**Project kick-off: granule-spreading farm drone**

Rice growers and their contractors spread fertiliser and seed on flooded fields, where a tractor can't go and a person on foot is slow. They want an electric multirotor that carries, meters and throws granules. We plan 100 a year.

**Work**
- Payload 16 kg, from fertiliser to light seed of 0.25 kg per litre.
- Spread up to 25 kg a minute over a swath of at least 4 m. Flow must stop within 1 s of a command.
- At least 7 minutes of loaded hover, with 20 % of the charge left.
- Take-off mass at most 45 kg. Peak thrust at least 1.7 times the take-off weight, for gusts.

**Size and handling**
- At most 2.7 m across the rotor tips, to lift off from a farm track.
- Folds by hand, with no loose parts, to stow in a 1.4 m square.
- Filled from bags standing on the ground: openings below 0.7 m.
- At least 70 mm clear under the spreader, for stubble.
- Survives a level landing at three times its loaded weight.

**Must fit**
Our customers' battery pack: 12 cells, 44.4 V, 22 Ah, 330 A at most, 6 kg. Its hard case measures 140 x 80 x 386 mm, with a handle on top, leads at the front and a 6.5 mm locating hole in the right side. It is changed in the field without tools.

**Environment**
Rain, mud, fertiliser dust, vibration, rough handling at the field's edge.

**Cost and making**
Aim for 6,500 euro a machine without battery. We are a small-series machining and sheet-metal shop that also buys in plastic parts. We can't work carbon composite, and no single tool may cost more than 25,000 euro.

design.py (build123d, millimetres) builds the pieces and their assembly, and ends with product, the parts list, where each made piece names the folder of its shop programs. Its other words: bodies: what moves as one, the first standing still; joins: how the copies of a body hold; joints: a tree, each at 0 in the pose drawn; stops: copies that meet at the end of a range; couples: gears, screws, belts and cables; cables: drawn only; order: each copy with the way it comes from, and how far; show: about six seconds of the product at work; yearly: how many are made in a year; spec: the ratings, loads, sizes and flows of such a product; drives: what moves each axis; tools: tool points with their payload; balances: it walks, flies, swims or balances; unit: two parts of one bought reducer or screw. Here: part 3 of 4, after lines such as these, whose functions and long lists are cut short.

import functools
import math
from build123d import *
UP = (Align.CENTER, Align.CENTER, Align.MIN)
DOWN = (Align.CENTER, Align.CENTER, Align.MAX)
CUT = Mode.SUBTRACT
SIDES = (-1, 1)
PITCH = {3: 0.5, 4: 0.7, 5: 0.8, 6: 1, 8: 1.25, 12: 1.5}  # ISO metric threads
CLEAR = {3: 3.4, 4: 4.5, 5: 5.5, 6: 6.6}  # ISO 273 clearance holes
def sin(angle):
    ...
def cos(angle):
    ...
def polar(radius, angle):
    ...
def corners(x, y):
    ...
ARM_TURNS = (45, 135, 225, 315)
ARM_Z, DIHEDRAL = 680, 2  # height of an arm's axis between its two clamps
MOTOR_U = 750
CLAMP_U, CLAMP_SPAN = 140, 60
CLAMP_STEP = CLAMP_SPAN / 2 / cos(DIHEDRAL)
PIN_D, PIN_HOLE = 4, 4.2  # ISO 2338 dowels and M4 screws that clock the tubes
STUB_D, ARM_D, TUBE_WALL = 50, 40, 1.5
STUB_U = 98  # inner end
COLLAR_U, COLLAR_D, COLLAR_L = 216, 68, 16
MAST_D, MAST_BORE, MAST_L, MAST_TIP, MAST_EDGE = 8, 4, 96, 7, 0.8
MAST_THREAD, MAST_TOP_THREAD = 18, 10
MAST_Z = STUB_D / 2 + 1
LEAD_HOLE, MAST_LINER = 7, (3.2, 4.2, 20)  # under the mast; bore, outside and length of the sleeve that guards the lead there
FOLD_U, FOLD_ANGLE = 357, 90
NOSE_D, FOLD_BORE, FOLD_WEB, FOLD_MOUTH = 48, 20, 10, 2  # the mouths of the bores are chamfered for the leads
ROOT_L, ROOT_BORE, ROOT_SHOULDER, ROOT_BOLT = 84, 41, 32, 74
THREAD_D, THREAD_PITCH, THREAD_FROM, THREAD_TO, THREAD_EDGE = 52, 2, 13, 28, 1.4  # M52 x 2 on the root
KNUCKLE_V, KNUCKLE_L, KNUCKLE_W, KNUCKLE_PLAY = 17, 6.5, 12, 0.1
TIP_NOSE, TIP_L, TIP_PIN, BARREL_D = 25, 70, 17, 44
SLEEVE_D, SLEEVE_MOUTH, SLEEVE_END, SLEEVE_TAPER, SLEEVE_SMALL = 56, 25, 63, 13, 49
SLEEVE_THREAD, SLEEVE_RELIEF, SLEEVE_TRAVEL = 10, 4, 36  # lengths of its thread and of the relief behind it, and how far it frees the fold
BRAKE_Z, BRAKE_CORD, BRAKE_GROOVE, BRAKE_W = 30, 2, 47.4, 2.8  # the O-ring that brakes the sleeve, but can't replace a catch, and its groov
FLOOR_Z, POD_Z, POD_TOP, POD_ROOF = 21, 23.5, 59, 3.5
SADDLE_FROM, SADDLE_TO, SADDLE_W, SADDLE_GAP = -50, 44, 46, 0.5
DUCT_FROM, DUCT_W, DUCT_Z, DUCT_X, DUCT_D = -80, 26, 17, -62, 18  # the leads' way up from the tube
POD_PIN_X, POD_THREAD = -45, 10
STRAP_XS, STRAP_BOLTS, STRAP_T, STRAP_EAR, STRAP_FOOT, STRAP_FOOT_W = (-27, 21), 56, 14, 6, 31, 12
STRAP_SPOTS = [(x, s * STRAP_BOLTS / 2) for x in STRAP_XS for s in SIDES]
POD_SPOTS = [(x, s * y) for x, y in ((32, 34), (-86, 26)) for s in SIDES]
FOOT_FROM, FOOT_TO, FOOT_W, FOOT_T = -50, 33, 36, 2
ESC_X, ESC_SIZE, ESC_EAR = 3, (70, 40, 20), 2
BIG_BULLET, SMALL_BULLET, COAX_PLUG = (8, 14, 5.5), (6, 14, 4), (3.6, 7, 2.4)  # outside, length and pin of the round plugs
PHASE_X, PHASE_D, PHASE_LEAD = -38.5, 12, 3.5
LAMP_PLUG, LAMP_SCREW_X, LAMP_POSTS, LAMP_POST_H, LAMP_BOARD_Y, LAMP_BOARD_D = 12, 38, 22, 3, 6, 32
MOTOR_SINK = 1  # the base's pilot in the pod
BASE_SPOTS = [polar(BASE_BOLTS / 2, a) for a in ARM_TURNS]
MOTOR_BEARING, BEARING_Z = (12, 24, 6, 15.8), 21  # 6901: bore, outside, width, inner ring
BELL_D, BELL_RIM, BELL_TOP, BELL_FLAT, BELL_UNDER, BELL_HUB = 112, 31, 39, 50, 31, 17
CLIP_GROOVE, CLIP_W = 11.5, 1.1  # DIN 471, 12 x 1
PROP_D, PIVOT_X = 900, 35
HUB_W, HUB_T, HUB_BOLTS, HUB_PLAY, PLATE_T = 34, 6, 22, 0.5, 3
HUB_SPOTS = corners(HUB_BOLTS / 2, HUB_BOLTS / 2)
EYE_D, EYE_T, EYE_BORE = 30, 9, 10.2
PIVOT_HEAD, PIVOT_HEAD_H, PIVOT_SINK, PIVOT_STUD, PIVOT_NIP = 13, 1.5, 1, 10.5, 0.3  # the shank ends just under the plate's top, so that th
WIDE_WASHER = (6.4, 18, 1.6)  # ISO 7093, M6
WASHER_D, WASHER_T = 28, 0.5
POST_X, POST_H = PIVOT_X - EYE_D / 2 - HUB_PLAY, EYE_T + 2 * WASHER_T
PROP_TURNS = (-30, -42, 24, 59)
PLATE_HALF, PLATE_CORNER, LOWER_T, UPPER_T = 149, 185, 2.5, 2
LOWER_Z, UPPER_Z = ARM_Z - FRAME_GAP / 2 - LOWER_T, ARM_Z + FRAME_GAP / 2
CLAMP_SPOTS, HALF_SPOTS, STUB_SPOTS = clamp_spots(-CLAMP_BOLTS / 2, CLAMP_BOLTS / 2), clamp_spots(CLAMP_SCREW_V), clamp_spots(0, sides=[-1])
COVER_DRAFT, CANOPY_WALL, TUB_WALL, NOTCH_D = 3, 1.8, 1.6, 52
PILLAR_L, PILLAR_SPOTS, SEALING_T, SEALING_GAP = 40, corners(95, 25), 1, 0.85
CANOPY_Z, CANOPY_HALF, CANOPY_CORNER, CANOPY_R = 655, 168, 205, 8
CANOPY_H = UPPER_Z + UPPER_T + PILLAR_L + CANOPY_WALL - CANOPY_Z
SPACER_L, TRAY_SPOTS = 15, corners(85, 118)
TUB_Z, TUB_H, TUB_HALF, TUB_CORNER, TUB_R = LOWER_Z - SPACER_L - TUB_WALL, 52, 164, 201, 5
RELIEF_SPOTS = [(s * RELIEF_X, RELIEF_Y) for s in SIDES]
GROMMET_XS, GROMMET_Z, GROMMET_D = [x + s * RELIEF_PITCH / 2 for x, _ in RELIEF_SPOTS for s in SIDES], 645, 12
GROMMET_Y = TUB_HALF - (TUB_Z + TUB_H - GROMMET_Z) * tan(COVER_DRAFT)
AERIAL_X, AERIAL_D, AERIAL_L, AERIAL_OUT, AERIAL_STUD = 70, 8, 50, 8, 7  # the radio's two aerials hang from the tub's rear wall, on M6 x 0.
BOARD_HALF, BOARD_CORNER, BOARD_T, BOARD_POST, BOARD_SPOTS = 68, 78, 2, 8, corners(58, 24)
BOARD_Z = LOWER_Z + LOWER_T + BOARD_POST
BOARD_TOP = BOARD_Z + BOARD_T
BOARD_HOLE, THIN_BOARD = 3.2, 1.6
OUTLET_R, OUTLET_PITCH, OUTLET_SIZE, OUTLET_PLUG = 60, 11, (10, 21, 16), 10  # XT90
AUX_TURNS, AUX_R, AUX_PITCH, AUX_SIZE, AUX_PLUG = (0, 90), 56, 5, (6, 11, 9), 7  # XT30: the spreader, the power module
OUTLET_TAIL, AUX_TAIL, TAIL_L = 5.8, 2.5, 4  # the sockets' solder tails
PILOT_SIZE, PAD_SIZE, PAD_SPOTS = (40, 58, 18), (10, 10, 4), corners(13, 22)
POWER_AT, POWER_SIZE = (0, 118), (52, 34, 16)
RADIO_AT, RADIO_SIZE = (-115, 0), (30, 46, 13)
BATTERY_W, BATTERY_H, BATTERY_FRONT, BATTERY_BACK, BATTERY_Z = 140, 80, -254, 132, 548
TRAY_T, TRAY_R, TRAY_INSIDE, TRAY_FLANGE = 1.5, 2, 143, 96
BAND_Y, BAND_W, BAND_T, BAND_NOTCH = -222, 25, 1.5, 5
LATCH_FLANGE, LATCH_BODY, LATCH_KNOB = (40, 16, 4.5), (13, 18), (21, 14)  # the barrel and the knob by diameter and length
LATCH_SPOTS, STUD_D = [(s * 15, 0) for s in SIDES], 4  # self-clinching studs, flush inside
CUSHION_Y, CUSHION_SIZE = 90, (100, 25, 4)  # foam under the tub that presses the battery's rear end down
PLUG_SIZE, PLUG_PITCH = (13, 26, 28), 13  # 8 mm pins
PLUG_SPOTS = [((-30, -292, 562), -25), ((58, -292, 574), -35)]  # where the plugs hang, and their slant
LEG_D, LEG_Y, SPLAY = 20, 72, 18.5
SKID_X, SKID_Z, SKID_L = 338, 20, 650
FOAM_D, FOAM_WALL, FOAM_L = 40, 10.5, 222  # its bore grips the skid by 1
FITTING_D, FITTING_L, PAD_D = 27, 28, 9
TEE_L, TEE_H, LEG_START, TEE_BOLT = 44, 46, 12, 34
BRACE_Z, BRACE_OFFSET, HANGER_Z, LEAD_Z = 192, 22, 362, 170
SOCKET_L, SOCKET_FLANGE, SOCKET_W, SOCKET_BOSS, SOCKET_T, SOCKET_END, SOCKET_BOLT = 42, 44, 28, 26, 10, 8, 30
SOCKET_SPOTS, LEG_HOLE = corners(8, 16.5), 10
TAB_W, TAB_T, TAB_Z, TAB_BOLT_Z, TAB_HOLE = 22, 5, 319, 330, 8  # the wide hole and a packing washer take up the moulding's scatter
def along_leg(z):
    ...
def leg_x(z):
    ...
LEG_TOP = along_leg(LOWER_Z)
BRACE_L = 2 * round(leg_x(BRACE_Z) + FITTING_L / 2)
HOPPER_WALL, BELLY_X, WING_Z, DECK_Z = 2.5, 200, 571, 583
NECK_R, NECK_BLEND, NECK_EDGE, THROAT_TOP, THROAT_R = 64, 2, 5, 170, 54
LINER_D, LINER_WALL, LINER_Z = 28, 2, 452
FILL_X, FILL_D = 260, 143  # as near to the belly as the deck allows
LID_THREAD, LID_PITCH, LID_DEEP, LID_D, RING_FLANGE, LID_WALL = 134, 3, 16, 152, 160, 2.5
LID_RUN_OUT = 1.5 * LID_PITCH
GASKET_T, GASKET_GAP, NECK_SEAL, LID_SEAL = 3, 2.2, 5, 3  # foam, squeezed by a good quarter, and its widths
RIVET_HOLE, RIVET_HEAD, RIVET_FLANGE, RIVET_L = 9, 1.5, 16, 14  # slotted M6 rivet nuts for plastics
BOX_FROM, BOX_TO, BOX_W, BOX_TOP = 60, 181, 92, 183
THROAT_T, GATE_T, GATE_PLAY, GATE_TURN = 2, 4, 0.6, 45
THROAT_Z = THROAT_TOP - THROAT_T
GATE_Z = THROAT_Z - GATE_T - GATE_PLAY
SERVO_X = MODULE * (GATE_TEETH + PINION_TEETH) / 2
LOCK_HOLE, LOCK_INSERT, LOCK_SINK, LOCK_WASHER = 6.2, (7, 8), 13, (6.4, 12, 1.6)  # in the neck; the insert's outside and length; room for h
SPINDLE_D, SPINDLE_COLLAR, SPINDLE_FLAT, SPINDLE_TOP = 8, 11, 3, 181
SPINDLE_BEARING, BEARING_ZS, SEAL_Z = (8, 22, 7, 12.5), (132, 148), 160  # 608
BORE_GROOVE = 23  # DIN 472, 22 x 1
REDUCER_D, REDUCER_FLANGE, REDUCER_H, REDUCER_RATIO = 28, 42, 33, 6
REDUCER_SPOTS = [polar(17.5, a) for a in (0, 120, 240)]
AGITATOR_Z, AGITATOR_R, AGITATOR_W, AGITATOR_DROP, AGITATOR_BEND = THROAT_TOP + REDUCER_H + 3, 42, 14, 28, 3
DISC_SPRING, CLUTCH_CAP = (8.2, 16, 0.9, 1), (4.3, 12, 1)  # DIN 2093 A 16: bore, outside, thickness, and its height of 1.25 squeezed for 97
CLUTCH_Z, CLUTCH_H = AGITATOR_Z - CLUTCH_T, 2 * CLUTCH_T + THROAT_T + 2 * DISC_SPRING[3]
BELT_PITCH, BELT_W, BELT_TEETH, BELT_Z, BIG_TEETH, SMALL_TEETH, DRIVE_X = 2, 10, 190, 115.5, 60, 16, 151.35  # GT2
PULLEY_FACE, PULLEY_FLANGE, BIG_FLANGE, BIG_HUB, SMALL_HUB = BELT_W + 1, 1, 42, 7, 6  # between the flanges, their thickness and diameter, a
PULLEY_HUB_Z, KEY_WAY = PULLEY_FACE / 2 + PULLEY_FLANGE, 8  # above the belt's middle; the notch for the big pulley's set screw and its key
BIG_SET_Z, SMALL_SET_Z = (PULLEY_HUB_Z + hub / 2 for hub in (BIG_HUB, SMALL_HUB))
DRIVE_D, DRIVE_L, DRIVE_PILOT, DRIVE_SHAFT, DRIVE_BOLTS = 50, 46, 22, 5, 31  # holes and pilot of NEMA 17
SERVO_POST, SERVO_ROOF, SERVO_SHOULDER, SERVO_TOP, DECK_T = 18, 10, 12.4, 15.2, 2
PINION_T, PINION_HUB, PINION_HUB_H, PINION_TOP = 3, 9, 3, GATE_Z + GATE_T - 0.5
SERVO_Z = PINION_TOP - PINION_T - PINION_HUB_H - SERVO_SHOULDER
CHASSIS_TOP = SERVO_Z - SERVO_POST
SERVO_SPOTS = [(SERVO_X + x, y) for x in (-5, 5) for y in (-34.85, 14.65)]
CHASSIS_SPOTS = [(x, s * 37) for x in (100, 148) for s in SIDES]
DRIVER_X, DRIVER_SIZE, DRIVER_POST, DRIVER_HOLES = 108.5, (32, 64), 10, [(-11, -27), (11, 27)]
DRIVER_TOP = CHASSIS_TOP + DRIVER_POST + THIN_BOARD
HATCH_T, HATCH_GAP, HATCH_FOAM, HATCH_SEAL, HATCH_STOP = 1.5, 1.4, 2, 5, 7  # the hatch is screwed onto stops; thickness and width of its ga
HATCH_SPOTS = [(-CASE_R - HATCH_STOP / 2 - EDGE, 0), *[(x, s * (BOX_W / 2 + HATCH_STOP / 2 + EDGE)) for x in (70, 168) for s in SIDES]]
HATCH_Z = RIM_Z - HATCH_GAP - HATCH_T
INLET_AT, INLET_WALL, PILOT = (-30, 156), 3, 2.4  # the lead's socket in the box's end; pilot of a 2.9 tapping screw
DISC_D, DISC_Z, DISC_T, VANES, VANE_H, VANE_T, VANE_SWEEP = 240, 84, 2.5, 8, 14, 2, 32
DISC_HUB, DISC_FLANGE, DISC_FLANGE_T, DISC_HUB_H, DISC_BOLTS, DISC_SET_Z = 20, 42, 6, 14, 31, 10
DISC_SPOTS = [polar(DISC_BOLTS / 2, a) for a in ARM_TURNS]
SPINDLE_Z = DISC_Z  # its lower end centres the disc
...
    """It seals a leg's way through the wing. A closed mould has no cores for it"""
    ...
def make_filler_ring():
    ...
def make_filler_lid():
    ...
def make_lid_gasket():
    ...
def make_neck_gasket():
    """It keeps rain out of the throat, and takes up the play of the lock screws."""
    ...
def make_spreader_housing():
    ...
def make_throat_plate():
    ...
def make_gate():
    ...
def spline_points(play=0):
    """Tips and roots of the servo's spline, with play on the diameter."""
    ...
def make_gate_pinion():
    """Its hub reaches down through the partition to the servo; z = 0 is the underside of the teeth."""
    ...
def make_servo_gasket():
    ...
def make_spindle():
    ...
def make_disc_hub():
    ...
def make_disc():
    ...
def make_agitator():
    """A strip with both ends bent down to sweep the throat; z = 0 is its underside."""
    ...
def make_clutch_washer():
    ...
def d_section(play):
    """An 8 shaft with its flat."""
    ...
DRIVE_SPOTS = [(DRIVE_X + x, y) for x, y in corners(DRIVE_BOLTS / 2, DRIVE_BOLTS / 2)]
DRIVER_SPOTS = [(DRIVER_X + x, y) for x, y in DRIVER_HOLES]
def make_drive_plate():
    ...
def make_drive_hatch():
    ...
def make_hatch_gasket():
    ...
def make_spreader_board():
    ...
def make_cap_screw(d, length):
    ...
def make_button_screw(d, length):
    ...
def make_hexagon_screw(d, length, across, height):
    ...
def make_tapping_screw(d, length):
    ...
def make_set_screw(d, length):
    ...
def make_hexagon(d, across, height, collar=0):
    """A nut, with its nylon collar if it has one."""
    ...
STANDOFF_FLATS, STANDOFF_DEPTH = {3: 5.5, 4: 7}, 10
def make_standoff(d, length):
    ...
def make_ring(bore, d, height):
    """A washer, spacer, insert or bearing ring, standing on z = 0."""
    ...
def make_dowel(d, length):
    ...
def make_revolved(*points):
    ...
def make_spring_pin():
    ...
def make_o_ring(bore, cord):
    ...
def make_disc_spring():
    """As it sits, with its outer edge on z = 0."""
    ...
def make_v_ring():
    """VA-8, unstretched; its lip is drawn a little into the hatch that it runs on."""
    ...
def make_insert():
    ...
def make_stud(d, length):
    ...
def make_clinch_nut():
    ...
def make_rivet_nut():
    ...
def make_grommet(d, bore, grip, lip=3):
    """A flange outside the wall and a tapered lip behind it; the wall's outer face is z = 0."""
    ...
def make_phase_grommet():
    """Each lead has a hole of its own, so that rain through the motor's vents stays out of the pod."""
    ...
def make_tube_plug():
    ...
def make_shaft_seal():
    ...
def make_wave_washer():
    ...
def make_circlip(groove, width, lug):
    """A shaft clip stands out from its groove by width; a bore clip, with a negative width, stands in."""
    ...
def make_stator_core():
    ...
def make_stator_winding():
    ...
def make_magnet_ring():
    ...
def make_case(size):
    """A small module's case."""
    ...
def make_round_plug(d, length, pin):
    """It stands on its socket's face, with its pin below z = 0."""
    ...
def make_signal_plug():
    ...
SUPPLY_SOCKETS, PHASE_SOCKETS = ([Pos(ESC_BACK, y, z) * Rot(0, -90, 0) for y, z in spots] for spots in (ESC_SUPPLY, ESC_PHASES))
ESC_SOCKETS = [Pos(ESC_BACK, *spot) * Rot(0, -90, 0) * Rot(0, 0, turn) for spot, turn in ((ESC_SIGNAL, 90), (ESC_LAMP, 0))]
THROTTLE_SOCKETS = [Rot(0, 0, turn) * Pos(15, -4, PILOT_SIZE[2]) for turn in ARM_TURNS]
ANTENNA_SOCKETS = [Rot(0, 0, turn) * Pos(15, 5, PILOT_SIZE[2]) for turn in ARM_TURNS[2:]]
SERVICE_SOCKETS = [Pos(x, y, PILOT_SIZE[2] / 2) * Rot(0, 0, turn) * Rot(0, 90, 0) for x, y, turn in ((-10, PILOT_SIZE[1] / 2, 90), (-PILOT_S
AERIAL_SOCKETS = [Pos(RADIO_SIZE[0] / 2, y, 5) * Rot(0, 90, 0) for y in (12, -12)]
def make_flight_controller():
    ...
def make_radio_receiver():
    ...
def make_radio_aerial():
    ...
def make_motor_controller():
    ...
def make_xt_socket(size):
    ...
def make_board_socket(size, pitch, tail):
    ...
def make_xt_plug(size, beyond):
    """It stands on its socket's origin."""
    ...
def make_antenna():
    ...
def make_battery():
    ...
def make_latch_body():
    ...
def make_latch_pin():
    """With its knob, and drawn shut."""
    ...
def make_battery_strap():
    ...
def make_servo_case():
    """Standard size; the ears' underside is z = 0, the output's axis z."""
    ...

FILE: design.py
def make_servo_output():
    with BuildPart() as output:
        with BuildSketch(Plane.XY.offset(SERVO_TOP)):
            Polygon(*spline_points(), align=None)
        extrude(amount=SERVO_SHOULDER - SERVO_TOP)
        with Locations((0, 0, SERVO_SHOULDER)):
            Cylinder(3.1, SERVO_SHOULDER - 9.6, align=DOWN)  # the screw draws the pinion onto this shoulder
        with Locations((0, 0, SERVO_TOP)):
            Hole(1.5, SERVO_TOP - 10)  # M3
    return output.part


def make_drive_motor():
    with BuildPart() as motor:
        Cylinder(DRIVE_D / 2, DRIVE_L, align=UP)
        chamfer(motor.edges().sort_by(Axis.Z)[-1], 1)
        Cylinder(DRIVE_PILOT / 2, DECK_T, align=DOWN)
        revolve(half_section([(0, -DECK_T), (2.6, -DECK_T), (2.6, 6), (12.5, 6), (12.5, 32), (0, 32)]), Axis.Z, mode=CUT)
        with Locations(*corners(DRIVE_BOLTS / 2, DRIVE_BOLTS / 2)):
            Cylinder(1.5, 5.5, align=UP, mode=CUT)
    return motor.part


def make_drive_rotor():
    with BuildPart() as rotor:
        revolve(half_section([(0, -20), (DRIVE_SHAFT / 2, -20), (DRIVE_SHAFT / 2, 6.1), (12, 6.1), (12, 31.9), (0, 31.9)]), Axis.Z)
        with Locations((DRIVE_SHAFT / 2 - 0.5, 0, -4)):
            Box(1, DRIVE_SHAFT, 16, align=(Align.MIN, Align.CENTER, Align.MAX), mode=CUT)
    return rotor.part


def make_reducer_case():
    with BuildPart() as case:
        revolve(half_section([(7.1, 0), (REDUCER_FLANGE / 2, 0), (REDUCER_FLANGE / 2, 3), (REDUCER_D / 2, 3), (REDUCER_D / 2, REDUCER_H - 3), (REDUCER_D / 2 - 3, REDUCER_H),
                              (6.05, REDUCER_H), (6.05, REDUCER_H - 3), (7.1, REDUCER_H - 3)]), Axis.Z)
        with Locations(*REDUCER_SPOTS):
            Hole(CLEAR[3] / 2)
    return case.part


def make_reducer_sun():
    with BuildPart() as sun:
        with Locations((0, 0, 0.2)):
            Cylinder(7, 18.8, align=UP)
        extrude(d_section(0.02), amount=SPINDLE_TOP - THROAT_TOP + 0.5, mode=CUT)
    return sun.part


def make_reducer_carrier():
    seat = CLUTCH_Z - THROAT_TOP
    with BuildPart() as carrier:
        revolve(half_section([(0, 19.2), (7, 19.2), (7, REDUCER_H - 3.1), (6, REDUCER_H - 3.1), (6, seat), (0, seat)]), Axis.Z)
        with BuildSketch(Plane.XY.offset(seat)):
            add(d_section(0))
        extrude(amount=CLUTCH_H)
        with Locations((0, 0, seat + CLUTCH_H)):
            Hole(2, 10)
    return carrier.part


BIG_R, SMALL_R = (teeth * BELT_PITCH / (2 * math.pi) for teeth in (BIG_TEETH, SMALL_TEETH))
BELT_SLANT = math.degrees(math.asin((BIG_R - SMALL_R) / DRIVE_X))
BELT_RUN = DRIVE_X * cos(BELT_SLANT)
BIG_PHASE = 90 - BELT_SLANT + 180 / BIG_TEETH  # where a tooth of the belt lies on each pulley
SMALL_PHASE = 90 - BELT_SLANT - math.degrees((BELT_PITCH / 2 - BELT_RUN) % BELT_PITCH / SMALL_R)


def belt_point(s, out):
    """The point s along the belt's pitch line, clockwise from the top of the big pulley, and out from it."""
    for x, r, start, wrap in ((DRIVE_X, SMALL_R, 90 - BELT_SLANT, 180 - 2 * BELT_SLANT), (0, BIG_R, BELT_SLANT - 90, 180 + 2 * BELT_SLANT)):
        back = max(BELT_RUN - s, 0)
        if s <= BELT_RUN + r * math.radians(wrap) or x == 0:
            angle = start - math.degrees(max(s - BELT_RUN, 0) / r)
            return x + (r + out) * cos(angle) - back * sin(start), (r + out) * sin(angle) + back * cos(start)
        s -= BELT_RUN + r * math.radians(wrap)


def make_belt():
    tooth = ((-0.6, -0.26), (-0.3, -0.95), (0.3, -0.95), (0.6, -0.26))
    with BuildPart() as belt:
        with BuildSketch():
            with BuildLine():
                big, small = (polar(r + 0.4, 90 - BELT_SLANT) for r in (BIG_R, SMALL_R))
                ThreePointArc(big, (-BIG_R - 0.4, 0), (big[0], -big[1]))
                ThreePointArc((DRIVE_X + small[0], small[1]), (DRIVE_X + SMALL_R + 0.4, 0), (DRIVE_X + small[0], -small[1]))
                for s in SIDES:
                    Line((big[0], s * big[1]), (DRIVE_X + small[0], s * small[1]))
            make_face()
            Polygon(*[belt_point((k + 0.5) * BELT_PITCH + u, out) for k in range(BELT_TEETH) for u, out in tooth][::-1], align=None, mode=CUT)
        extrude(amount=BELT_W / 2, both=True)
    return belt.part


def make_pulley(teeth, phase, bore, flange, hub, hub_l, screw):
    """GT2, hub up; z = 0 is the belt's middle."""
    r = teeth * BELT_PITCH / (2 * math.pi) - 0.254
    with BuildPart() as pulley:
        with BuildSketch():
            Circle(r)
            with PolarLocations(r, teeth, start_angle=phase):
                Rectangle(1.5, 1.25, mode=CUT)
        extrude(amount=PULLEY_FACE / 2, both=True)
        with Locations(*[(0, 0, s * (PULLEY_FACE + PULLEY_FLANGE) / 2) for s in SIDES]):
            Cylinder(flange / 2, PULLEY_FLANGE)
        with Locations((0, 0, PULLEY_HUB_Z)):
            Cylinder(hub / 2, hub_l, align=UP)
        Hole(bore / 2)
        wall_hole(screw, PULLEY_HUB_Z + hub_l / 2, 1)
    return pulley.part


# ---- Where the pieces stand

ALONG, OVER = Rot(0, 90, 0), Rot(180, 0, 0)
CORNERS = [Rot(0, 0, turn) for turn in ARM_TURNS]
ARMS = [corner * Pos(CLAMP_U, 0, ARM_Z) * Rot(0, -DIHEDRAL, 0) * Pos(-CLAMP_U, 0, 0) for corner in CORNERS]
CLAMPS = [[arm * Pos(CLAMP_U + s * CLAMP_STEP, 0, 0) for arm in ARMS] for s in SIDES]  # inner, outer
COLLARS = [arm * Pos(COLLAR_U, 0, 0) for arm in ARMS]
FOLDS = [arm * Pos(FOLD_U, 0, 0) for arm in ARMS]
PODS = [arm * Pos(MOTOR_U, 0, 0) for arm in ARMS]
LAMPS = [pod * LAMP_FACE for pod in PODS]
MOTORS = [pod * Pos(0, 0, POD_TOP - MOTOR_SINK) for pod in PODS]
ROTORS = [motor * Rot(0, 0, prop - turn) for motor, prop, turn in zip(MOTORS, PROP_TURNS, ARM_TURNS)]
HUBS = [rotor * Pos(0, 0, BELL_TOP) for rotor in ROTORS]
PIVOTS = [hub * Rot(0, 0, a) * Pos(PIVOT_X, 0, HUB_T + POST_H / 2) for hub in HUBS for a in (0, 180)]
OUTLETS = [corner * Pos(OUTLET_R, 0, BOARD_TOP) for corner in CORNERS]
AUXES = [Rot(0, 0, a) * Pos(AUX_R, 0, BOARD_TOP) for a in AUX_TURNS]
PLUGS = [Pos(spot) * Rot(0, slant, 0) * Rot(0, 0, 90) * Pos(0, 0, -PLUG_SIZE[2]) for spot, slant in PLUG_SPOTS]
RETURN = PLUGS[1] * Pos(0, 0, 2 * PLUG_SIZE[2] - 5) * Rot(0, 180, 0)  # the minus pair is turned end for end, so that the poles can't be crossed
CONTROLLERS = [pod * Pos(0, 0, POD_Z) for pod in PODS]
PILOT_PLACE, RADIO_PLACE = Pos(0, 0, BOARD_TOP + PAD_SIZE[2]), Pos(*RADIO_AT, LOWER_Z + LOWER_T)
SIGNAL_PLUGS = [*(place * socket for place in CONTROLLERS for socket in ESC_SOCKETS), *(PILOT_PLACE * socket for socket in THROTTLE_SOCKETS + SERVICE_SOCKETS)]
COAX_PLUGS = [*(PILOT_PLACE * socket for socket in ANTENNA_SOCKETS), *(RADIO_PLACE * socket for socket in AERIAL_SOCKETS), *(collar * Pos(0, 0, MAST_Z + MAST_L) * OVER for collar in COLLARS[2:])]
SOCKETS = [leg * Pos(0, 0, LEG_TOP) for leg in LEGS]
HANGERS = [leg * Pos(0, 0, along_leg(HANGER_Z)) * Rot(0, SPLAY, 0) for leg in LEGS]
LEAD_HOLES = [leg * Pos(-LEG_D / 2, 0, along_leg(LEAD_Z)) * Rot(0, -90, 0) for leg in LEGS[::2]]
SKIDS = [Pos(0, LEG_Y, 0) * leg * Rot(90, 0, 0) for leg in LEGS[::2]]
BRACES = [Rot(0, 0, turn) * Pos(0, LEG_Y + BRACE_OFFSET, BRACE_Z) * ALONG for turn in (0, 180)]  # rear, front
CROSSINGS = [Rot(0, 0, turn) * Pos(s * leg_x(BRACE_Z), LEG_Y, BRACE_Z) for turn in (0, 180) for s in SIDES]  # left rear, right rear, right front, left front
FILLERS = [Pos(s * FILL_X, 0, WING_Z) for s in SIDES]
SERVO = Pos(SERVO_X, 0, SERVO_Z) * Rot(0, 0, 90)
INLET = Pos(BOX_TO, *INLET_AT) * ALONG
SEAT = (FITTING_D + 1) / 2
# Bolts through tubes: where each crosses the tube's axis, with z toward its head, and half its grip
TUBE_BOLTS = [
    *[(socket * Pos(0, 0, -SOCKET_BOLT) * Rot(90 * s, 0, 0), SOCKET_BOSS / 2) for socket, s in zip(SOCKETS, (-1, 1, 1, -1))],
    *[(hanger * Rot(90 * s, 0, 0), SEAT) for hanger, s in zip(HANGERS, (-1, 1, 1, -1))],
    *[(leg * Pos(0, 0, TEE_BOLT) * Rot(90 * s, 0, 0), SEAT) for leg, s in zip(LEGS, (-1, 1, 1, -1))],
    *[(leg * ALONG, SEAT) for leg in LEGS],
]


def spread(places, spots, z, turn=Location()):
    """A place at height z for each of the spots, on each of the places."""
    return [place * Pos(x, y, z) * turn for place in places for x, y in spots]


def at(spots, z, turn=Location()):
    return spread([Location()], spots, z, turn)


def fitted(piece, places, *shift):
    """Copies of a piece at each place, shifted and turned there."""
    return [functools.reduce(lambda a, b: a * b, shift, place) * piece for place in places]


def lift(z):
    return Pos(0, 0, z)


if __name__ == "__main__":
    bore, outside, width, race = MOTOR_BEARING
    motor_seats = [motor * lift(z) for motor in MOTORS for z in (0, BEARING_Z)]
    spindle_seats = [lift(z) for z in BEARING_ZS]
    tall, short, lens = make_tall_clamp(), make_short_clamp(), make_lens()
    lamp_posts = [(s * LAMP_POSTS / 2, LAMP_BOARD_Y) for s in SIDES]
    ends = [Location(), OVER]
    assembly = Compound(children=[
        lift(LOWER_Z) * make_lower_plate(),  # Lower plate-1
        lift(UPPER_Z) * make_upper_plate(),  # Upper plate-1
        *fitted(make_clinch_nut(), at(CLAMP_SPOTS, LOWER_Z, OVER) + at(TRAY_SPOTS, LOWER_Z + LOWER_T)),  # Clinch nut
        *fitted(tall, CLAMPS[1] + [place * Rot(0, 180, 0) for place in CLAMPS[0]]),  # Tall clamp
        *fitted(short, CLAMPS[0] + [place * Rot(0, 180, 0) for place in CLAMPS[1]]),  # Short clamp
        *fitted(make_button_screw(4, 8), at(HALF_SPOTS, LOWER_Z, OVER) + at(HALF_SPOTS, UPPER_Z + UPPER_T)),  # Clamp screw
        *fitted(make_cap_screw(4, 12), at(STUB_SPOTS, UPPER_Z + UPPER_T)),  # Stub screw
        *fitted(make_cap_screw(4, 70), at(CLAMP_SPOTS, UPPER_Z + UPPER_T)),  # Clamp bolt
        *fitted(make_standoff(4, PILLAR_L), at(PILLAR_SPOTS, UPPER_Z + UPPER_T)),  # Pillar
        *fitted(make_button_screw(4, 8), at(PILLAR_SPOTS, UPPER_Z, OVER)),  # Pillar screw
        lift(CANOPY_Z) * make_canopy(),  # Canopy-1
        *fitted(make_ring(4, 8, SEALING_T), at(PILLAR_SPOTS, CANOPY_Z + CANOPY_H)),  # Sealing washer
        *fitted(make_button_screw(4, 8), at(PILLAR_SPOTS, CANOPY_Z + CANOPY_H + SEALING_GAP)),  # Canopy screw
        lift(TUB_Z) * make_tub(),  # Tub-1
        *fitted(make_grommet(GROMMET_D, 7, TUB_WALL), at([(x, -GROMMET_Y) for x in GROMMET_XS], GROMMET_Z, Rot(90 + COVER_DRAFT, 0, 0))),  # Grommet
        *fitted(make_radio_aerial(), AERIALS),  # Radio aerial
        *fitted(make_hexagon(6, 8, 2), AERIALS, lift(-TUB_WALL), OVER),  # Aerial nut
        Pos(0, CUSHION_Y, TUB_Z) * OVER * make_case(CUSHION_SIZE),  # Battery cushion-1
        *fitted(make_ring(4.3, 8, SPACER_L), at(TRAY_SPOTS, LOWER_Z - SPACER_L)),  # Tub spacer
        lift(BATTERY_Z) * make_battery_tray(),  # Battery tray-1
        *fitted(make_cap_screw(4, 25), at(TRAY_SPOTS, TUB_Z - TRAY_T, OVER)),  # Tray screw
        LATCH * make_latch_body(),  # Latch body-1
        LATCH * make_latch_pin(),  # Latch pin-1
        *fitted(make_stud(STUD_D, 12), spread([LATCH], LATCH_SPOTS, -TRAY_T)),  # Latch stud

        *fitted(make_hexagon(STUD_D, 7, 3.2, 1.8), spread([LATCH], LATCH_SPOTS, LATCH_FLANGE[2])),  # Latch nut
        lift(BATTERY_Z) * make_battery(),  # Battery-1
        Pos(0, BAND_Y, BATTERY_Z) * make_battery_strap(),  # Battery strap-1
        PLUGS[0] * make_xt_socket(PLUG_SIZE),  # Battery plug-1
        PLUGS[0] * make_xt_plug(PLUG_SIZE, PLUG_SIZE[2] - 5),  # Supply plug-1
        RETURN * make_xt_socket(PLUG_SIZE),  # Return socket-1
        RETURN * make_xt_plug(PLUG_SIZE, PLUG_SIZE[2] - 5),  # Return plug-1
        *fitted(make_lead_clamp(), at(RELIEF_SPOTS, LOWER_Z)),  # Lead clamp
        *fitted(make_tapping_screw(2.9, 13), at(RELIEF_SPOTS, LOWER_Z + LOWER_T)),  # Lead clamp screw

        lift(BOARD_Z) * make_power_board(),  # Power board-1
        *fitted(make_standoff(3, BOARD_POST), at(BOARD_SPOTS, BOARD_Z - BOARD_POST)),  # Board post
        *fitted(make_cap_screw(3, 6), at(BOARD_SPOTS, LOWER_Z, OVER) + at(BOARD_SPOTS, BOARD_TOP)),  # Board screw
        *fitted(make_board_socket(OUTLET_SIZE, OUTLET_PITCH, OUTLET_TAIL), OUTLETS),  # Motor socket
        *fitted(make_xt_plug(OUTLET_SIZE, OUTLET_PLUG), OUTLETS),  # Motor plug
        *fitted(make_board_socket(AUX_SIZE, AUX_PITCH, AUX_TAIL), AUXES),  # Auxiliary socket
        *fitted(make_xt_plug(AUX_SIZE, AUX_PLUG), AUXES),  # Auxiliary plug
        *fitted(make_case(PAD_SIZE), at(PAD_SPOTS, BOARD_TOP)),  # Damping pad
        PILOT_PLACE * make_flight_controller(),  # Flight controller-1
        Pos(*POWER_AT, LOWER_Z + LOWER_T) * make_case(POWER_SIZE),  # Power module-1
        RADIO_PLACE * make_radio_receiver(),  # Radio receiver-1
        *fitted(make_signal_plug(), SIGNAL_PLUGS),  # Signal plug
        *fitted(make_round_plug(*COAX_PLUG), COAX_PLUGS),  # Coax plug

        *fitted(make_stub_tube(), ARMS, Pos(STUB_U, 0, 0), ALONG),  # Stub tube
        *fitted(make_arm_collar(), COLLARS, ALONG),  # Arm collar
        *fitted(make_set_screw(4, 8), COLLARS, OVER, lift(STUB_D / 2 + 8)),  # Collar screw
        *fitted(make_set_screw(8, 8), COLLARS[:2], lift(STUB_D / 2 + 8)),  # Collar plug
        *fitted(make_mast(), COLLARS[2:], lift(MAST_Z)),  # Mast
        *fitted(make_hexagon(8, 13, 6.8), COLLARS[2:], lift(COLLAR_D / 2)),  # Mast nut
        *fitted(make_ring(*MAST_LINER), COLLARS[2:], lift(STUB_D / 2 - 2 * TUBE_WALL)),  # Mast liner
        *fitted(make_antenna(), COLLARS[2:], lift(MAST_Z + MAST_L - MAST_TIP)),  # Antenna
        *fitted(make_fold_root(), FOLDS, ALONG),  # Fold root
        *fitted(make_cap_screw(5, 60), FOLDS, Pos(-ROOT_BOLT, 0, STUB_D / 2)),  # Root bolt
        *fitted(make_hexagon(5, 8, 4.7, 1.5), FOLDS, Pos(-ROOT_BOLT, 0, -STUB_D / 2), OVER),  # Root nut
        *fitted(make_spring_pin(), FOLDS, Pos(0, KNUCKLE_V, 0)),  # Fold pin
        *fitted(make_fold_tip(), FOLDS, ALONG),  # Fold tip
        *fitted(make_dowel(PIN_D, 6), FOLDS, Pos(TIP_PIN, 0, NOSE_D / 2 - 6.3)),  # Tube pin
        *fitted(make_lock_sleeve(), FOLDS, ALONG),  # Lock sleeve
        *fitted(make_o_ring(BARREL_D, BRAKE_CORD), FOLDS, ALONG, lift(BRAKE_Z)),  # Sleeve ring
        *fitted(make_arm_tube(), FOLDS, Pos(FOLD_WEB, 0, 0), ALONG),  # Arm tube

        *fitted(make_pod_base(), PODS),  # Pod base
        *fitted(make_dowel(PIN_D, 6), PODS, Pos(POD_PIN_X, 0, POD_Z - 6)),  # Pod pin
        *fitted(make_grommet(DUCT_D, 16, 8, 1.5), PODS, Pos(DUCT_X, 0, POD_Z)),  # Duct grommet
        *fitted(make_pod_strap(), spread(PODS, [(x, 0) for x in STRAP_XS], 0)),  # Pod strap
        *fitted(make_cap_screw(4, 16), spread(PODS, STRAP_SPOTS, -SADDLE_GAP - STRAP_EAR, OVER)),  # Strap screw
        *fitted(make_foot_plate(), PODS, lift(-STRAP_FOOT - FOOT_T)),  # Foot plate
        *fitted(make_button_screw(4, 8), spread(PODS, [(x, 0) for x in STRAP_XS], -STRAP_FOOT - FOOT_T, OVER)),  # Foot screw
        *fitted(make_motor_controller(), CONTROLLERS),  # Motor controller
        *fitted(make_round_plug(*BIG_BULLET), [place * socket for place in CONTROLLERS for socket in SUPPLY_SOCKETS]),  # Controller plug
        *fitted(make_round_plug(*SMALL_BULLET), [place * socket for place in CONTROLLERS for socket in PHASE_SOCKETS]),  # Phase plug
        *fitted(make_cap_screw(4, 10), spread(PODS, STRAP_SPOTS, POD_Z + ESC_EAR)),  # Controller screw
        *fitted(make_pod_shell(), PODS, lift(POD_Z)),  # Pod shell
        *fitted(make_phase_grommet(), PODS, Pos(PHASE_X, 0, POD_TOP)),  # Phase grommet
        *fitted(make_cap_screw(4, 10), spread(PODS, POD_SPOTS, FLOOR_Z, OVER)),  # Pod screw
        *fitted(make_lamp_holder(), PODS),  # Lamp holder
        *fitted(make_tapping_screw(2.9, 9.5), PODS, Pos(LAMP_SCREW_X, 0, -ARM_D / 2), OVER),  # Lamp screw
        *fitted(make_lamp_board(), LAMPS, Pos(0, LAMP_BOARD_Y, LAMP_POST_H)),  # Lamp board
        *fitted(make_tapping_screw(2.2, 6.5), spread(LAMPS, lamp_posts, LAMP_POST_H + THIN_BOARD)),  # Lamp board screw
        *fitted(lens, LAMPS[1:3]),  # Green lens
        *fitted(lens, LAMPS[::3]),  # White lens

        *fitted(make_motor_base(), MOTORS),  # Motor base
        *fitted(make_cap_screw(4, 10), spread(PODS, BASE_SPOTS, POD_TOP - POD_ROOF, OVER)),  # Motor screw
        *fitted(make_ring(race + 0.2, outside, width), motor_seats),  # Motor bearing outer ring
        *fitted(make_ring(bore, race, width), motor_seats),  # Motor bearing inner ring
        *fitted(make_bearing_spacer(), MOTORS, lift(width)),  # Bearing spacer
        *fitted(make_shaft_spacer(), ROTORS, lift(width)),  # Shaft spacer
        *fitted(make_stator_core(), MOTORS),  # Stator core
        *fitted(make_stator_winding(), MOTORS),  # Stator winding
        *fitted(make_magnet_ring(), ROTORS),  # Magnet ring
        *fitted(make_motor_bell(), ROTORS),  # Motor bell
        *fitted(make_motor_shaft(), ROTORS),  # Motor shaft
        *fitted(make_wave_washer(), ROTORS, lift(BEARING_Z + width)),  # Wave washer
        *fitted(make_circlip(CLIP_GROOVE, 1.8, 3.3), ROTORS, lift(-1)),  # Shaft circlip
        *fitted(make_prop_hub(), HUBS),  # Prop hub
        *fitted(make_prop_plate(), HUBS, lift(HUB_T + POST_H)),  # Prop plate
        *fitted(make_cap_screw(4, 25), spread(HUBS, HUB_SPOTS, HUB_T + POST_H + PLATE_T)),  # Hub screw
        *fitted(make_pivot_bolt(), PIVOTS, lift(PIVOT_SINK - HUB_T - POST_H / 2)),  # Pivot bolt
        *fitted(make_ring(*WIDE_WASHER), PIVOTS, lift(POST_H / 2 + PLATE_T)),  # Pivot washer
        *fitted(make_hexagon(6, 10, 5.2, 1.8), PIVOTS, lift(POST_H / 2 + PLATE_T + WIDE_WASHER[2])),  # Pivot nut
        *fitted(make_ring(EYE_BORE, WASHER_D, WASHER_T), [pivot * lift(z) for pivot in PIVOTS for z in (-POST_H / 2, EYE_T / 2)]),  # Blade washer
        *fitted(make_ccw_blade(), PIVOTS[0:2] + PIVOTS[4:6]),  # Ccw blade
        *fitted(make_cw_blade(), PIVOTS[2:4] + PIVOTS[6:8]),  # Cw blade

        *fitted(make_leg_socket(), SOCKETS),  # Leg socket
        *fitted(make_cap_screw(4, 10), spread([socket * SOCKET_SEAT for socket in SOCKETS], SOCKET_SPOTS, LOWER_T)),  # Socket screw
        *fitted(make_front_leg(), LEGS[::2], lift(LEG_START)),  # Front leg
        *fitted(make_rear_leg(), LEGS[1::2], lift(LEG_START)),  # Rear leg
        *fitted(make_grommet(LEG_HOLE, 7.5, 3.7, 1.5), LEAD_HOLES),  # Leg grommet
        *fitted(make_skid_tee(), LEGS),  # Skid tee
        *fitted(make_skid(), SKIDS, lift(-SKID_L / 2)),  # Skid
        *fitted(make_skid_sleeve(), [skid * end for skid in SKIDS for end in ends], lift(SKID_L / 2 - FOAM_L)),  # Skid sleeve
        *fitted(make_left_cross_clamp(), CROSSINGS[::2]),  # Left cross clamp
        *fitted(make_right_cross_clamp(), CROSSINGS[1::2]),  # Right cross clamp
        *fitted(make_brace(), BRACES, lift(-BRACE_L / 2)),  # Brace
        *fitted(make_tube_plug(), [place * end * lift(length / 2) for place, length in ((SKIDS[0], SKID_L), (SKIDS[1], SKID_L), *[(brace, BRACE_L) for brace in BRACES]) for end in ends]),  # Tube plug
        *fitted(make_cap_screw(4, 35), [place * lift(grip) for place, grip in TUBE_BOLTS]),  # Tube bolt
        *fitted(make_hexagon(4, 7, 3.2, 1.8), [place * OVER * lift(grip) for place, grip in TUBE_BOLTS]),  # Tube nut
        *fitted(make_cap_screw(4, 60), CROSSINGS, Rot(90, 0, 0), lift(SEAT + 0.8)),  # Brace bolt
        *fitted(make_hexagon(4, 7, 3.2, 1.8), CROSSINGS, Rot(-90, 0, 0), lift(BRACE_OFFSET + SEAT + 0.8)),  # Brace nut
        *fitted(make_ring(4.3, 9, 0.8), [place * Rot(90, 0, 0) * lift(z) for z in (SEAT, -BRACE_OFFSET - SEAT - 0.8) for place in CROSSINGS]),  # Brace washer

        Location() * make_hopper(),  # Hopper-1
        *fitted(make_leg_liner(), LEGS, lift(along_leg(LINER_Z))),  # Leg liner
        *fitted(make_rivet_nut(), RIVETS),  # Rivet nut
        *fitted(make_hopper_hanger(), HANGERS),  # Hopper hanger
        *fitted(make_ring(*WIDE_WASHER), RIVETS, lift(RIVET_HEAD)),  # Hanger packing
        *fitted(make_ring(*WIDE_WASHER), RIVETS, lift(RIVET_HEAD + WIDE_WASHER[2] + TAB_T)),  # Hanger washer
        *fitted(make_hexagon_screw(6, 25, 10, 4), RIVETS, lift(RIVET_HEAD + 2 * WIDE_WASHER[2] + TAB_T)),  # Hanger screw
        *fitted(make_filler_ring(), FILLERS),  # Filler ring
        *fitted(make_lid_gasket(), FILLERS, lift(LID_WALL + GASKET_GAP - GASKET_T)),  # Lid gasket
        *fitted(make_filler_lid(), FILLERS, lift(LID_WALL + GASKET_GAP)),  # Filler lid

        Location() * make_spreader_housing(),  # Spreader housing-1
        *fitted(make_insert(), LOCKS),  # Lock insert
        *fitted(make_ring(*LOCK_WASHER), LOCKS),  # Lock washer
        *fitted(make_button_screw(6, 16), LOCKS, lift(LOCK_WASHER[2])),  # Lock screw
        *fitted(make_ring(SPINDLE_BEARING[3] + 0.2, *SPINDLE_BEARING[1:3]), spindle_seats),  # Spindle bearing outer ring
        *fitted(make_ring(SPINDLE_D, SPINDLE_BEARING[3], SPINDLE_BEARING[2]), spindle_seats),  # Spindle bearing inner ring
        lift(BEARING_ZS[0] - 1) * make_circlip(BORE_GROOVE, -2.5, -4.2),  # Bore circlip-1
        lift(SEAL_Z) * make_shaft_seal(),  # Shaft seal-1
        lift(SPINDLE_Z) * make_spindle(),  # Spindle-1
        lift(BELT_Z) * make_pulley(BIG_TEETH, BIG_PHASE, SPINDLE_D, BIG_FLANGE, 20, BIG_HUB, 4),  # Spindle pulley-1
        Pos(SPINDLE_FLAT + 6, 0, BELT_Z + BIG_SET_Z) * ALONG * make_set_screw(4, 6),  # Spindle pulley screw-1
        Pos(DRIVE_X, 0, BELT_Z) * make_pulley(SMALL_TEETH, SMALL_PHASE, DRIVE_SHAFT, 13, 13, SMALL_HUB, 3),  # Motor pulley-1
        Pos(DRIVE_X + DRIVE_SHAFT / 2 - 0.5 + 4, 0, BELT_Z + SMALL_SET_Z) * ALONG * make_set_screw(3, 4),  # Motor pulley screw-1
        lift(BELT_Z) * make_belt(),  # Belt-1
        lift(CHASSIS_TOP - DECK_T) * make_drive_plate(),  # Drive plate-1
        *fitted(make_tapping_screw(2.9, 9.5), at(CHASSIS_SPOTS, CHASSIS_TOP - DECK_T, OVER)),  # Drive plate screw
        Pos(DRIVE_X, 0, CHASSIS_TOP) * make_drive_motor(),  # Disc motor-1
        Pos(DRIVE_X, 0, CHASSIS_TOP) * make_drive_rotor(),  # Disc motor rotor-1
        *fitted(make_cap_screw(3, 6), at(DRIVE_SPOTS, CHASSIS_TOP - DECK_T, OVER)),  # Disc motor screw
        SERVO * make_servo_case(),  # Servo case-1
        Pos(SERVO_X, 0, SERVO_Z) * make_servo_output(),  # Servo output-1
        Pos(SERVO_X, 0, SERVO_Z + SERVO_ROOF) * make_servo_gasket(),  # Servo gasket-1
        *fitted(make_standoff(3, SERVO_POST), at(SERVO_SPOTS, CHASSIS_TOP)),  # Servo post
        *fitted(make_cap_screw(3, 8), at(SERVO_SPOTS, CHASSIS_TOP - DECK_T, OVER) + at(SERVO_SPOTS, SERVO_Z + 2.5)),  # Servo screw
        Pos(SERVO_X, 0, PINION_TOP - PINION_T) * make_gate_pinion(),  # Gate pinion-1
        Pos(SERVO_X, 0, PINION_TOP) * make_ring(3.2, 7, 0.5),  # Pinion washer-1
        Pos(SERVO_X, 0, PINION_TOP + 0.5) * make_cap_screw(3, 8),  # Pinion screw-1
        Pos(DRIVER_X, 0, CHASSIS_TOP + DRIVER_POST) * make_spreader_board(),  # Spreader board-1
        *fitted(make_standoff(3, DRIVER_POST), at(DRIVER_SPOTS, CHASSIS_TOP)),  # Spreader board post
        *fitted(make_cap_screw(3, 6), at(DRIVER_SPOTS, CHASSIS_TOP - DECK_T, OVER) + at(DRIVER_SPOTS, DRIVER_TOP)),  # Spreader board screw
        INLET * make_revolved((0, -7), (6, -7), (6, 0), (8, 0), (8, 2), (5.5, 2), (5.5, 8), (0, 8)),  # Spreader socket-1
        INLET * lift(-INLET_WALL) * OVER * make_hexagon(12, 15, 3),  # Socket nut-1
        INLET * make_revolved((0, 8), (5.5, 8), (5.5, 2.5), (7.5, 2.5), (7.5, 12), (6, 13), (6, 24), (4, 30), (0, 30)),  # Spreader plug-1
        lift(HATCH_Z) * make_drive_hatch(),  # Drive hatch-1
        lift(HATCH_Z + HATCH_T) * make_hatch_gasket(),  # Hatch gasket-1
        lift(DISC_Z + DISC_T + DISC_HUB_H) * make_v_ring(),  # Spindle seal-1
        *fitted(make_tapping_screw(2.9, 9.5), at(HATCH_SPOTS, HATCH_Z, OVER)),  # Hatch screw
        lift(GATE_Z) * make_gate(),  # Gate-1
        lift(THROAT_Z) * make_throat_plate(),  # Throat plate-1
        lift(THROAT_TOP) * make_neck_gasket(),  # Neck gasket-1
        lift(THROAT_TOP) * make_reducer_case(),  # Reducer case-1
        lift(THROAT_TOP) * make_reducer_sun(),  # Reducer sun-1
        lift(THROAT_TOP) * make_reducer_carrier(),  # Reducer carrier-1
        *fitted(make_tapping_screw(2.9, 13), at(REDUCER_SPOTS, THROAT_TOP + 3)),  # Reducer screw
        lift(AGITATOR_Z) * make_agitator(),  # Agitator-1
        *fitted(make_clutch_washer(), [lift(CLUTCH_Z), lift(AGITATOR_Z + THROAT_T)]),  # Clutch washer
        *fitted(make_disc_spring(), [lift(CLUTCH_Z + CLUTCH_H - DISC_SPRING[3]) * end for end in ends[::-1]]),  # Clutch spring
        lift(CLUTCH_Z + CLUTCH_H) * make_ring(*CLUTCH_CAP),  # Agitator washer-1
        lift(CLUTCH_Z + CLUTCH_H + CLUTCH_CAP[2]) * make_cap_screw(4, 10),  # Agitator screw-1
        lift(DISC_Z + DISC_T) * make_disc_hub(),  # Disc hub-1
        Pos(SPINDLE_FLAT + 6, 0, DISC_Z + DISC_T + DISC_SET_Z) * ALONG * make_set_screw(4, 6),  # Disc hub screw-1
        lift(DISC_Z) * make_disc(),  # Disc-1
        *fitted(make_button_screw(4, 8), at(DISC_SPOTS, DISC_Z, OVER)),  # Disc screw
    ])


# ---- The product

def names(piece, count, first=0):
    return [f"{piece}-{first + i + 1}" for i in range(count)]


def nth(k, *pieces):
    """The copies on arm or leg k; a piece of which each has several is given as (name, count)."""
    return [name for piece in pieces for name in (names(piece[0], piece[1], k * piece[1]) if isinstance(piece, tuple) else names(piece, 1, k))]


def point(place, x=0, y=0, z=0):
    return [round(v, 3) for v in (place * Pos(x, y, z)).position]


def way(place, x=0, y=0, z=0):
    return [round(v, 6) for v in ((place * Pos(x, y, z)).position - place.position).normalized()]


def thread(male, d, start, end, pitch=None):
    return {"male": male, "d": d, "pitch": pitch or PITCH[d], "from": list(start), "to": list(end)}


def made(folder, material, finish, **more):
    return {"folder": folder, "material": material, "finish": finish, **more}


def bought(name, material, finish, grams, **more):
    return {"bought": name, "material": material, "finish": finish, "grams": grams, **more}


def standard(name, finish="stainless steel"):
    return {"bought": name, "finish": finish}


def standoff(d, length, grams):
    depth = min(length / 2, STANDOFF_DEPTH)
    return bought(f"hexagon standoff M{d} x {length}, female-female, {STANDOFF_FLATS[d]} across flats, brass", "brass", "brass", grams,
                  threads=[thread(False, d, (0, 0, 0), (0, 0, depth)), thread(False, d, (0, 0, length), (0, 0, length - depth))])


ALU, SHEET_ALU, STAINLESS, NYLON = "aluminium 6061-T6", "aluminium 5052-H32", "stainless steel 304", "PA12"
BLACK, SILVER, DARK, WHITE, ORANGE = "black anodised", "#b9bbb8 paint", "#1d1f21 plastic", "#f1f2f0 plastic", "#f0874a plastic"
MOTOR_SET = "frameless outrunner set 96 x 14, 115 KV, 12S, 8 N m peak"
DISC_MOTOR = "brushless motor 50 mm, 44.4 V, 120 W, 4900 rpm, 0.23 N m, with Hall sensors and a 12S driver that limits at 4.7 A"
SERVO_UNIT = "hobby servo standard 60 g, digital, waterproof, 270 deg, 2 N m"
REDUCER = "planetary reducer 28 mm, 6:1, sealed, 2.5 N m"
MAIN_PLUG = "anti-spark battery connector pair for one pole, two 8 mm pins, 220 A, 360 A peak"
LATCH_UNIT = "index plunger with fixing flange, holes 30 apart, pin 6, travel 8, with rest position"
XT90, XT30, M12 = "XT90 connector pair, 90 A", "XT30 connector pair, 15 A", "sealed circular connector M12, L-coded, 4 pins, 12 A, with screw terminals"

PIECES = {
    "Lower plate": made("lower_plate", ALU, BLACK),
    "Upper plate": made("upper_plate", ALU, BLACK),
    "Tall clamp": made("tall_clamp", ALU, BLACK),
    "Short clamp": made("short_clamp", ALU, BLACK),
    "Canopy": made("canopy", "ASA", WHITE),
    "Tub": made("tub", "ASA", WHITE),
    "Battery tray": made("battery_tray", SHEET_ALU, "aluminium"),
    "Lead clamp": made("lead_clamp", NYLON, DARK),
    "Power board": made("power_board", "FR4", "black plastic"),
    "Stub tube": made("stub_tube", ALU, BLACK),
    "Arm tube": made("arm_tube", ALU, BLACK),
    "Arm collar": made("arm_collar", ALU, BLACK, threads=[thread(False, 8, (-COLLAR_D / 2, 0, 0), (-STUB_D / 2, 0, 0))]),
    "Mast": made("mast", "aluminium 7075-T6", BLACK, threads=[thread(True, 8, (0, 0, 0), (0, 0, MAST_THREAD)), thread(True, 8, (0, 0, MAST_L), (0, 0, MAST_L - MAST_TOP_THREAD))]),
    "Fold root": made("fold_root", ALU, BLACK, threads=[thread(True, THREAD_D, (0, 0, -THREAD_FROM), (0, 0, -THREAD_TO), THREAD_PITCH)]),
    "Fold tip": made("fold_tip", ALU, BLACK),
    "Lock sleeve": made("lock_sleeve", ALU, BLACK, threads=[thread(False, THREAD_D, (0, 0, -SLEEVE_MOUTH), (0, 0, SLEEVE_THREAD - SLEEVE_MOUTH), THREAD_PITCH)]),
    "Pod base": made("pod_base", ALU, SILVER),
    "Pod shell": made("pod_shell", ALU, SILVER),
    "Pod strap": made("pod_strap", ALU, SILVER),
    "Foot plate": made("foot_plate", ALU, SILVER),
    "Lamp holder": made("lamp_holder", NYLON, "#d9dbd6 plastic"),
    "Lamp board": made("lamp_board", "FR4", "white plastic"),
    "Green lens": made("lens", "PC", "#2fe3a4 plastic"),
    "White lens": made("lens", "PC", "#e9eee4 plastic"),
    "Motor base": made("motor_base", ALU, BLACK),
    "Bearing spacer": made("bearing_spacer", ALU, "aluminium"),
    "Shaft spacer": made("shaft_spacer", ALU, "aluminium"),
    "Motor bell": made("motor_bell", ALU, SILVER),
    "Motor shaft": made("motor_shaft", "stainless steel 303", "stainless steel"),
    "Prop hub": made("prop_hub", "aluminium 7075-T6", SILVER),
    "Prop plate": made("prop_plate", "aluminium 7075-T6", SILVER),
    "Pivot bolt": made("pivot_bolt", "stainless steel 303", "stainless steel", threads=[thread(True, 6, (0, 0, PIVOT_SHANK + PIVOT_STUD), (0, 0, PIVOT_SHANK + 1.5))]),
    "Ccw blade": made("ccw_blade", "PA6-GF30", "#33373b plastic"),
    "Cw blade": made("cw_blade", "PA6-GF30", "#33373b plastic"),
    "Leg socket": made("leg_socket", ALU, BLACK),
    "Front leg": made("front_leg", ALU, BLACK),
    "Rear leg": made("rear_leg", ALU, BLACK),
    "Skid": made("skid", "aluminium 7075-T6", BLACK),
    "Brace": made("brace", ALU, BLACK),
    "Skid tee": made("skid_tee", NYLON, DARK),
    "Left cross clamp": made("left_cross_clamp", NYLON, DARK),
    "Right cross clamp": made("right_cross_clamp", NYLON, DARK),
    "Hopper hanger": made("hopper_hanger", NYLON, DARK),
    "Skid sleeve": made("skid_sleeve", "foam", "#2b2c2e rubber"),
    "Hopper": made("hopper", "HDPE", WHITE),
    "Leg liner": made("leg_liner", "HDPE", WHITE),
    "Filler ring": made("filler_ring", "HDPE", WHITE, threads=[thread(False, LID_THREAD, (0, 0, LID_WALL - LID_RUN_OUT), (0, 0, -LID_DEEP), LID_PITCH)]),
    "Filler lid": made("filler_lid", "ASA", WHITE, threads=[thread(True, LID_THREAD, (0, 0, -LID_RUN_OUT), (0, 0, -LID_DEEP), LID_PITCH)]),
    "Lid gasket": made("lid_gasket", "foam", "#dcdedb rubber"),
    "Neck gasket": made("neck_gasket", "foam", "#dcdedb rubber"),
    "Servo gasket": made("servo_gasket", "foam", "#dcdedb rubber"),
    "Hatch gasket": made("hatch_gasket", "foam", "#2b2c2e rubber"),
    "Spreader housing": made("spreader_housing", NYLON, DARK),
    "Spindle": made("spindle", "stainless steel 303", "stainless steel"),
    "Drive plate": made("drive_plate", ALU, "aluminium"),
    "Drive hatch": made("drive_hatch", SHEET_ALU, BLACK),
    "Spreader board": made("spreader_board", "FR4", "green plastic"),
    "Gate": made("gate", "acetal (POM)", DARK),
    "Gate pinion": made("gate_pinion", ALU, BLACK),
    "Throat plate": made("throat_plate", STAINLESS, "stainless steel"),
    "Agitator": made("agitator", STAINLESS, "stainless steel"),
    "Clutch washer": made("clutch_washer", "phosphor bronze", "bronze"),
    "Disc hub": made("disc_hub", ALU, BLACK),
    "Disc": made("disc", NYLON, DARK),

    "Battery": bought("lithium polymer battery 12S, 44.4 V, 22 Ah, 15 C, in a hard case, with protection, thermistor and handle", "ABS", "#17181a plastic", 6000),
    "Battery strap": bought("hook-and-loop cinch strap 25 x 650", "fabric", "black fabric", 26, flexible=True),
    "Battery cushion": bought("self-adhesive foam strip 25 x 4, cut to 100", "foam", "black rubber", 1.5),
    "Latch body": bought(LATCH_UNIT, "zinc", "black paint", 24),
    "Latch pin": bought(LATCH_UNIT, "stainless steel", "black stainless steel", 14),
    "Battery plug": bought(MAIN_PLUG, "PA6", ORANGE, 16),
    "Supply plug": bought(MAIN_PLUG, "PA6", ORANGE, 16),
    "Return socket": bought(MAIN_PLUG, "PA6", ORANGE, 16),
    "Return plug": bought(MAIN_PLUG, "PA6", ORANGE, 16),
    "Controller plug": bought("insulated bullet plug 5.5 mm, 100 A; male on plus, female on minus", "brass", "black plastic", 3),
    "Phase plug": bought("insulated bullet plug 4 mm, 60 A, 100 A peak", "brass", "black plastic", 1.8),
    "Signal plug": bought("keyed signal plug, 4 pins, 1.5 mm pitch, 3 A", "PA6", "white plastic", 0.2),
    "Coax plug": bought("coaxial plug MMCX, 50 ohm", "brass", "gold", 0.5),
    "Motor socket": bought(XT90, "PA6", "#f2b705 plastic", 7),
    "Motor plug": bought(XT90, "PA6", "#f2b705 plastic", 7),
    "Auxiliary socket": bought(XT30, "PA6", "#f2b705 plastic", 1.5),
    "Auxiliary plug": bought(XT30, "PA6", "#f2b705 plastic", 1.5),
    "Flight controller": bought("flight controller 5 V 5 W, with inertial unit, barometer and a satellite receiver for two antennas", "aluminium", BLACK, 70),
    "Damping pad": bought("self-adhesive damping pad 10 x 10 x 4", "foam", "grey rubber", 0.2),
    "Power module": bought("power module 60 V to 5 V 5 A, with voltage sensor", "aluminium", BLACK, 45),
    "Radio receiver": bought("radio receiver 2.4 GHz, 5 V 0.5 W", "ABS", "black plastic", 16),

    "Radio aerial": bought("right-angle whip aerial 2.4 GHz, bulkhead mount M6 x 0.75, with coaxial lead", "TPE", "black plastic", 8, threads=[thread(True, 6, (0, 0, 0), (0, 0, -AERIAL_STUD), 0.75)]),
    "Aerial nut": bought("thin panel nut M6x0.75, hexagon 8, 2 thick, brass", "brass", "nickel", 0.5, threads=[thread(False, 6, (0, 0, 0), (0, 0, 2), 0.75)]),
    "Antenna": bought("screw-on satellite antenna with an MMCX contact in its thread", "ASA", WHITE, 45, threads=[thread(False, 8, (0, 0, 0), (0, 0, MAST_TIP))]),
    "Motor controller": bought("potted brushless speed controller 12S, 100 A, with current sensor and 12 V lamp output", "aluminium", BLACK, 120),
    "Stator core": bought(MOTOR_SET, "electrical steel", "dark grey steel", 240),
    "Stator winding": bought(MOTOR_SET, "copper", "copper", 190),
    "Magnet ring": bought(MOTOR_SET, "steel", "#141516 paint", 195),
    "Motor bearing outer ring": {"bought": "BEARING 6901"},
    "Motor bearing inner ring": {"bought": "BEARING 6901"},
    "Spindle bearing outer ring": {"bought": "BEARING 608"},
    "Spindle bearing inner ring": {"bought": "BEARING 608"},
    "Wave washer": bought("wave spring washer 12 x 18 x 0.2, for 12 mm shaft, 25 N", "spring steel", "bright steel", 0.2, flexible=True),
    "Shaft circlip": bought("shaft circlip DIN 471 12 x 1, groove 11.5 x 1.1", "spring steel", "blackened spring steel", 0.5, flexible=True),
    "Bore circlip": bought("bore circlip DIN 472 22 x 1, groove 23 x 1.1", "spring steel", "blackened spring steel", 1, flexible=True),
    "Shaft seal": bought("rotary shaft seal 8 x 22 x 7, type A, nbr", "rubber", "black rubber", 5.1),
    "Spindle seal": bought("V-ring VA-8, nbr", "rubber NBR", "black rubber", 0.3),
    "Blade washer": bought("ptfe washer 10.2 x 28 x 0.5", "PTFE", "white plastic", 0.6),
    "Fold pin": bought("slotted spring pin ISO 8752 6 x 26, heavy duty, stainless", "stainless spring steel 301", "stainless steel", 3.4),
    "Sleeve ring": standard("ORING 44x2", "black rubber"),
    "Clutch spring": bought("disc spring DIN 2093 A, 16 x 8.2 x 0.9, 1010 N, stainless", "stainless spring steel 301", "stainless steel", 1.05),
    "Agitator washer": bought("large or penny washer ISO7093 M4, 12 x 1, stainless", "stainless steel", "stainless steel", 0.8),
    **{piece: bought("large or penny washer ISO7093 M6, 18 x 1.6, stainless", "stainless steel", "stainless steel", 2.8) for piece in ("Pivot washer", "Hanger packing", "Hanger washer")},
    "Grommet": bought("push-in rubber grommet with tapered lip, hole 12, bore 7, grip 1.6", "rubber", "black rubber", 0.95, flexible=True),
    "Leg grommet": bought("push-in rubber grommet with tapered lip, hole 10, bore 7.5, grip 3.7", "rubber", "black rubber", 0.5, flexible=True),
    "Phase grommet": bought("push-in rubber grommet with tapered lip, hole 12, three bores 3.5, grip 3.5", "rubber", "black rubber", 0.9, flexible=True),
    "Duct grommet": bought("push-in rubber grommet with tapered lip, hole 18, bore 16, grip 8", "rubber", "black rubber", 1, flexible=True),
    "Tube plug": bought("tube end plug or cap, plug for tube dia. 20 x 1-2", "polyethylene", "black plastic", 1.5, flexible=True),
    "Rivet nut": bought("slotted blind rivet nut M6 for plastics, flange 16, wall 0.5-7, stainless", "stainless steel", "stainless steel", 6, threads=[thread(False, 6, (0, 0, -RIVET_L / 2), (0, 0, -RIVET_L))]),
    "Tub spacer": bought("aluminium round spacer M4 x 15, plain, outside 8", "aluminium", "plain aluminium", 1.5),
    "Pillar": standoff(4, PILLAR_L, 12.78),
    "Board post": standoff(3, BOARD_POST, 1.41),
    "Servo post": standoff(3, SERVO_POST, 3.17),
    "Spreader board post": standoff(3, DRIVER_POST, 1.76),
    "Disc motor": bought(DISC_MOTOR, "aluminium", BLACK, 280, threads=[thread(False, 3, (x, y, 0), (x, y, 5.5)) for x, y in corners(DRIVE_BOLTS / 2, DRIVE_BOLTS / 2)]),
    "Disc motor rotor": bought(DISC_MOTOR, "steel", "bright steel", 100),
    "Servo case": bought(SERVO_UNIT, "pa6, glass-filled", "black plastic", 58.8),
    "Servo output": bought(SERVO_UNIT, "brass", "brass", 1.2, threads=[thread(False, 3, (0, 0, SERVO_TOP), (0, 0, 10))]),
    "Reducer case": bought(REDUCER, "stainless steel", "stainless steel", 70),
    "Reducer sun": bought(REDUCER, "steel", "bright steel", 15),
    "Reducer carrier": bought(REDUCER, "stainless steel", "stainless steel", 20, threads=[thread(False, 4, (0, 0, CLUTCH_Z + CLUTCH_H - THROAT_TOP), (0, 0, CLUTCH_Z + CLUTCH_H - THROAT_TOP - 10))]),
    "Spindle pulley": bought("GT2 toothed pulley with one set screw, 60 teeth, 11 between flanges, bore 8", "aluminium 6061", "aluminium", 43, threads=[thread(False, 4, (4, 0, BIG_SET_Z), (10, 0, BIG_SET_Z))]),
    "Motor pulley": bought("GT2 toothed pulley with one set screw, 16 teeth, 11 between flanges, bore 5", "aluminium 6061", "aluminium", 3.8, threads=[thread(False, 3, (2.5, 0, SMALL_SET_Z), (6.5, 0, SMALL_SET_Z))]),
    "Belt": bought("timing belt round-tooth 2 mm, 10 wide, endless, 380 long, 190 teeth", "rubber", "black rubber", 4.7, flexible=True),
    "Mast liner": bought("silicone sleeving 3.2 x 4.2, cut to 20", "silicone", "black rubber", 0.1),
    "Sealing washer": bought("EPDM sealing washer 4 x 8 x 1", "rubber EPDM", "black rubber", 0.05),
    "Spreader socket": bought(M12, "brass", "nickel", 8, threads=[thread(True, 12, (0, 0, 0), (0, 0, -7))]),
    "Socket nut": bought("lock nut M12 x 1.5, 15 across flats, 3 thick", "brass", "nickel", 2.1, threads=[thread(False, 12, (0, 0, 0), (0, 0, 3))]),
    "Spreader plug": bought(M12, "PA6", "black plastic", 12),
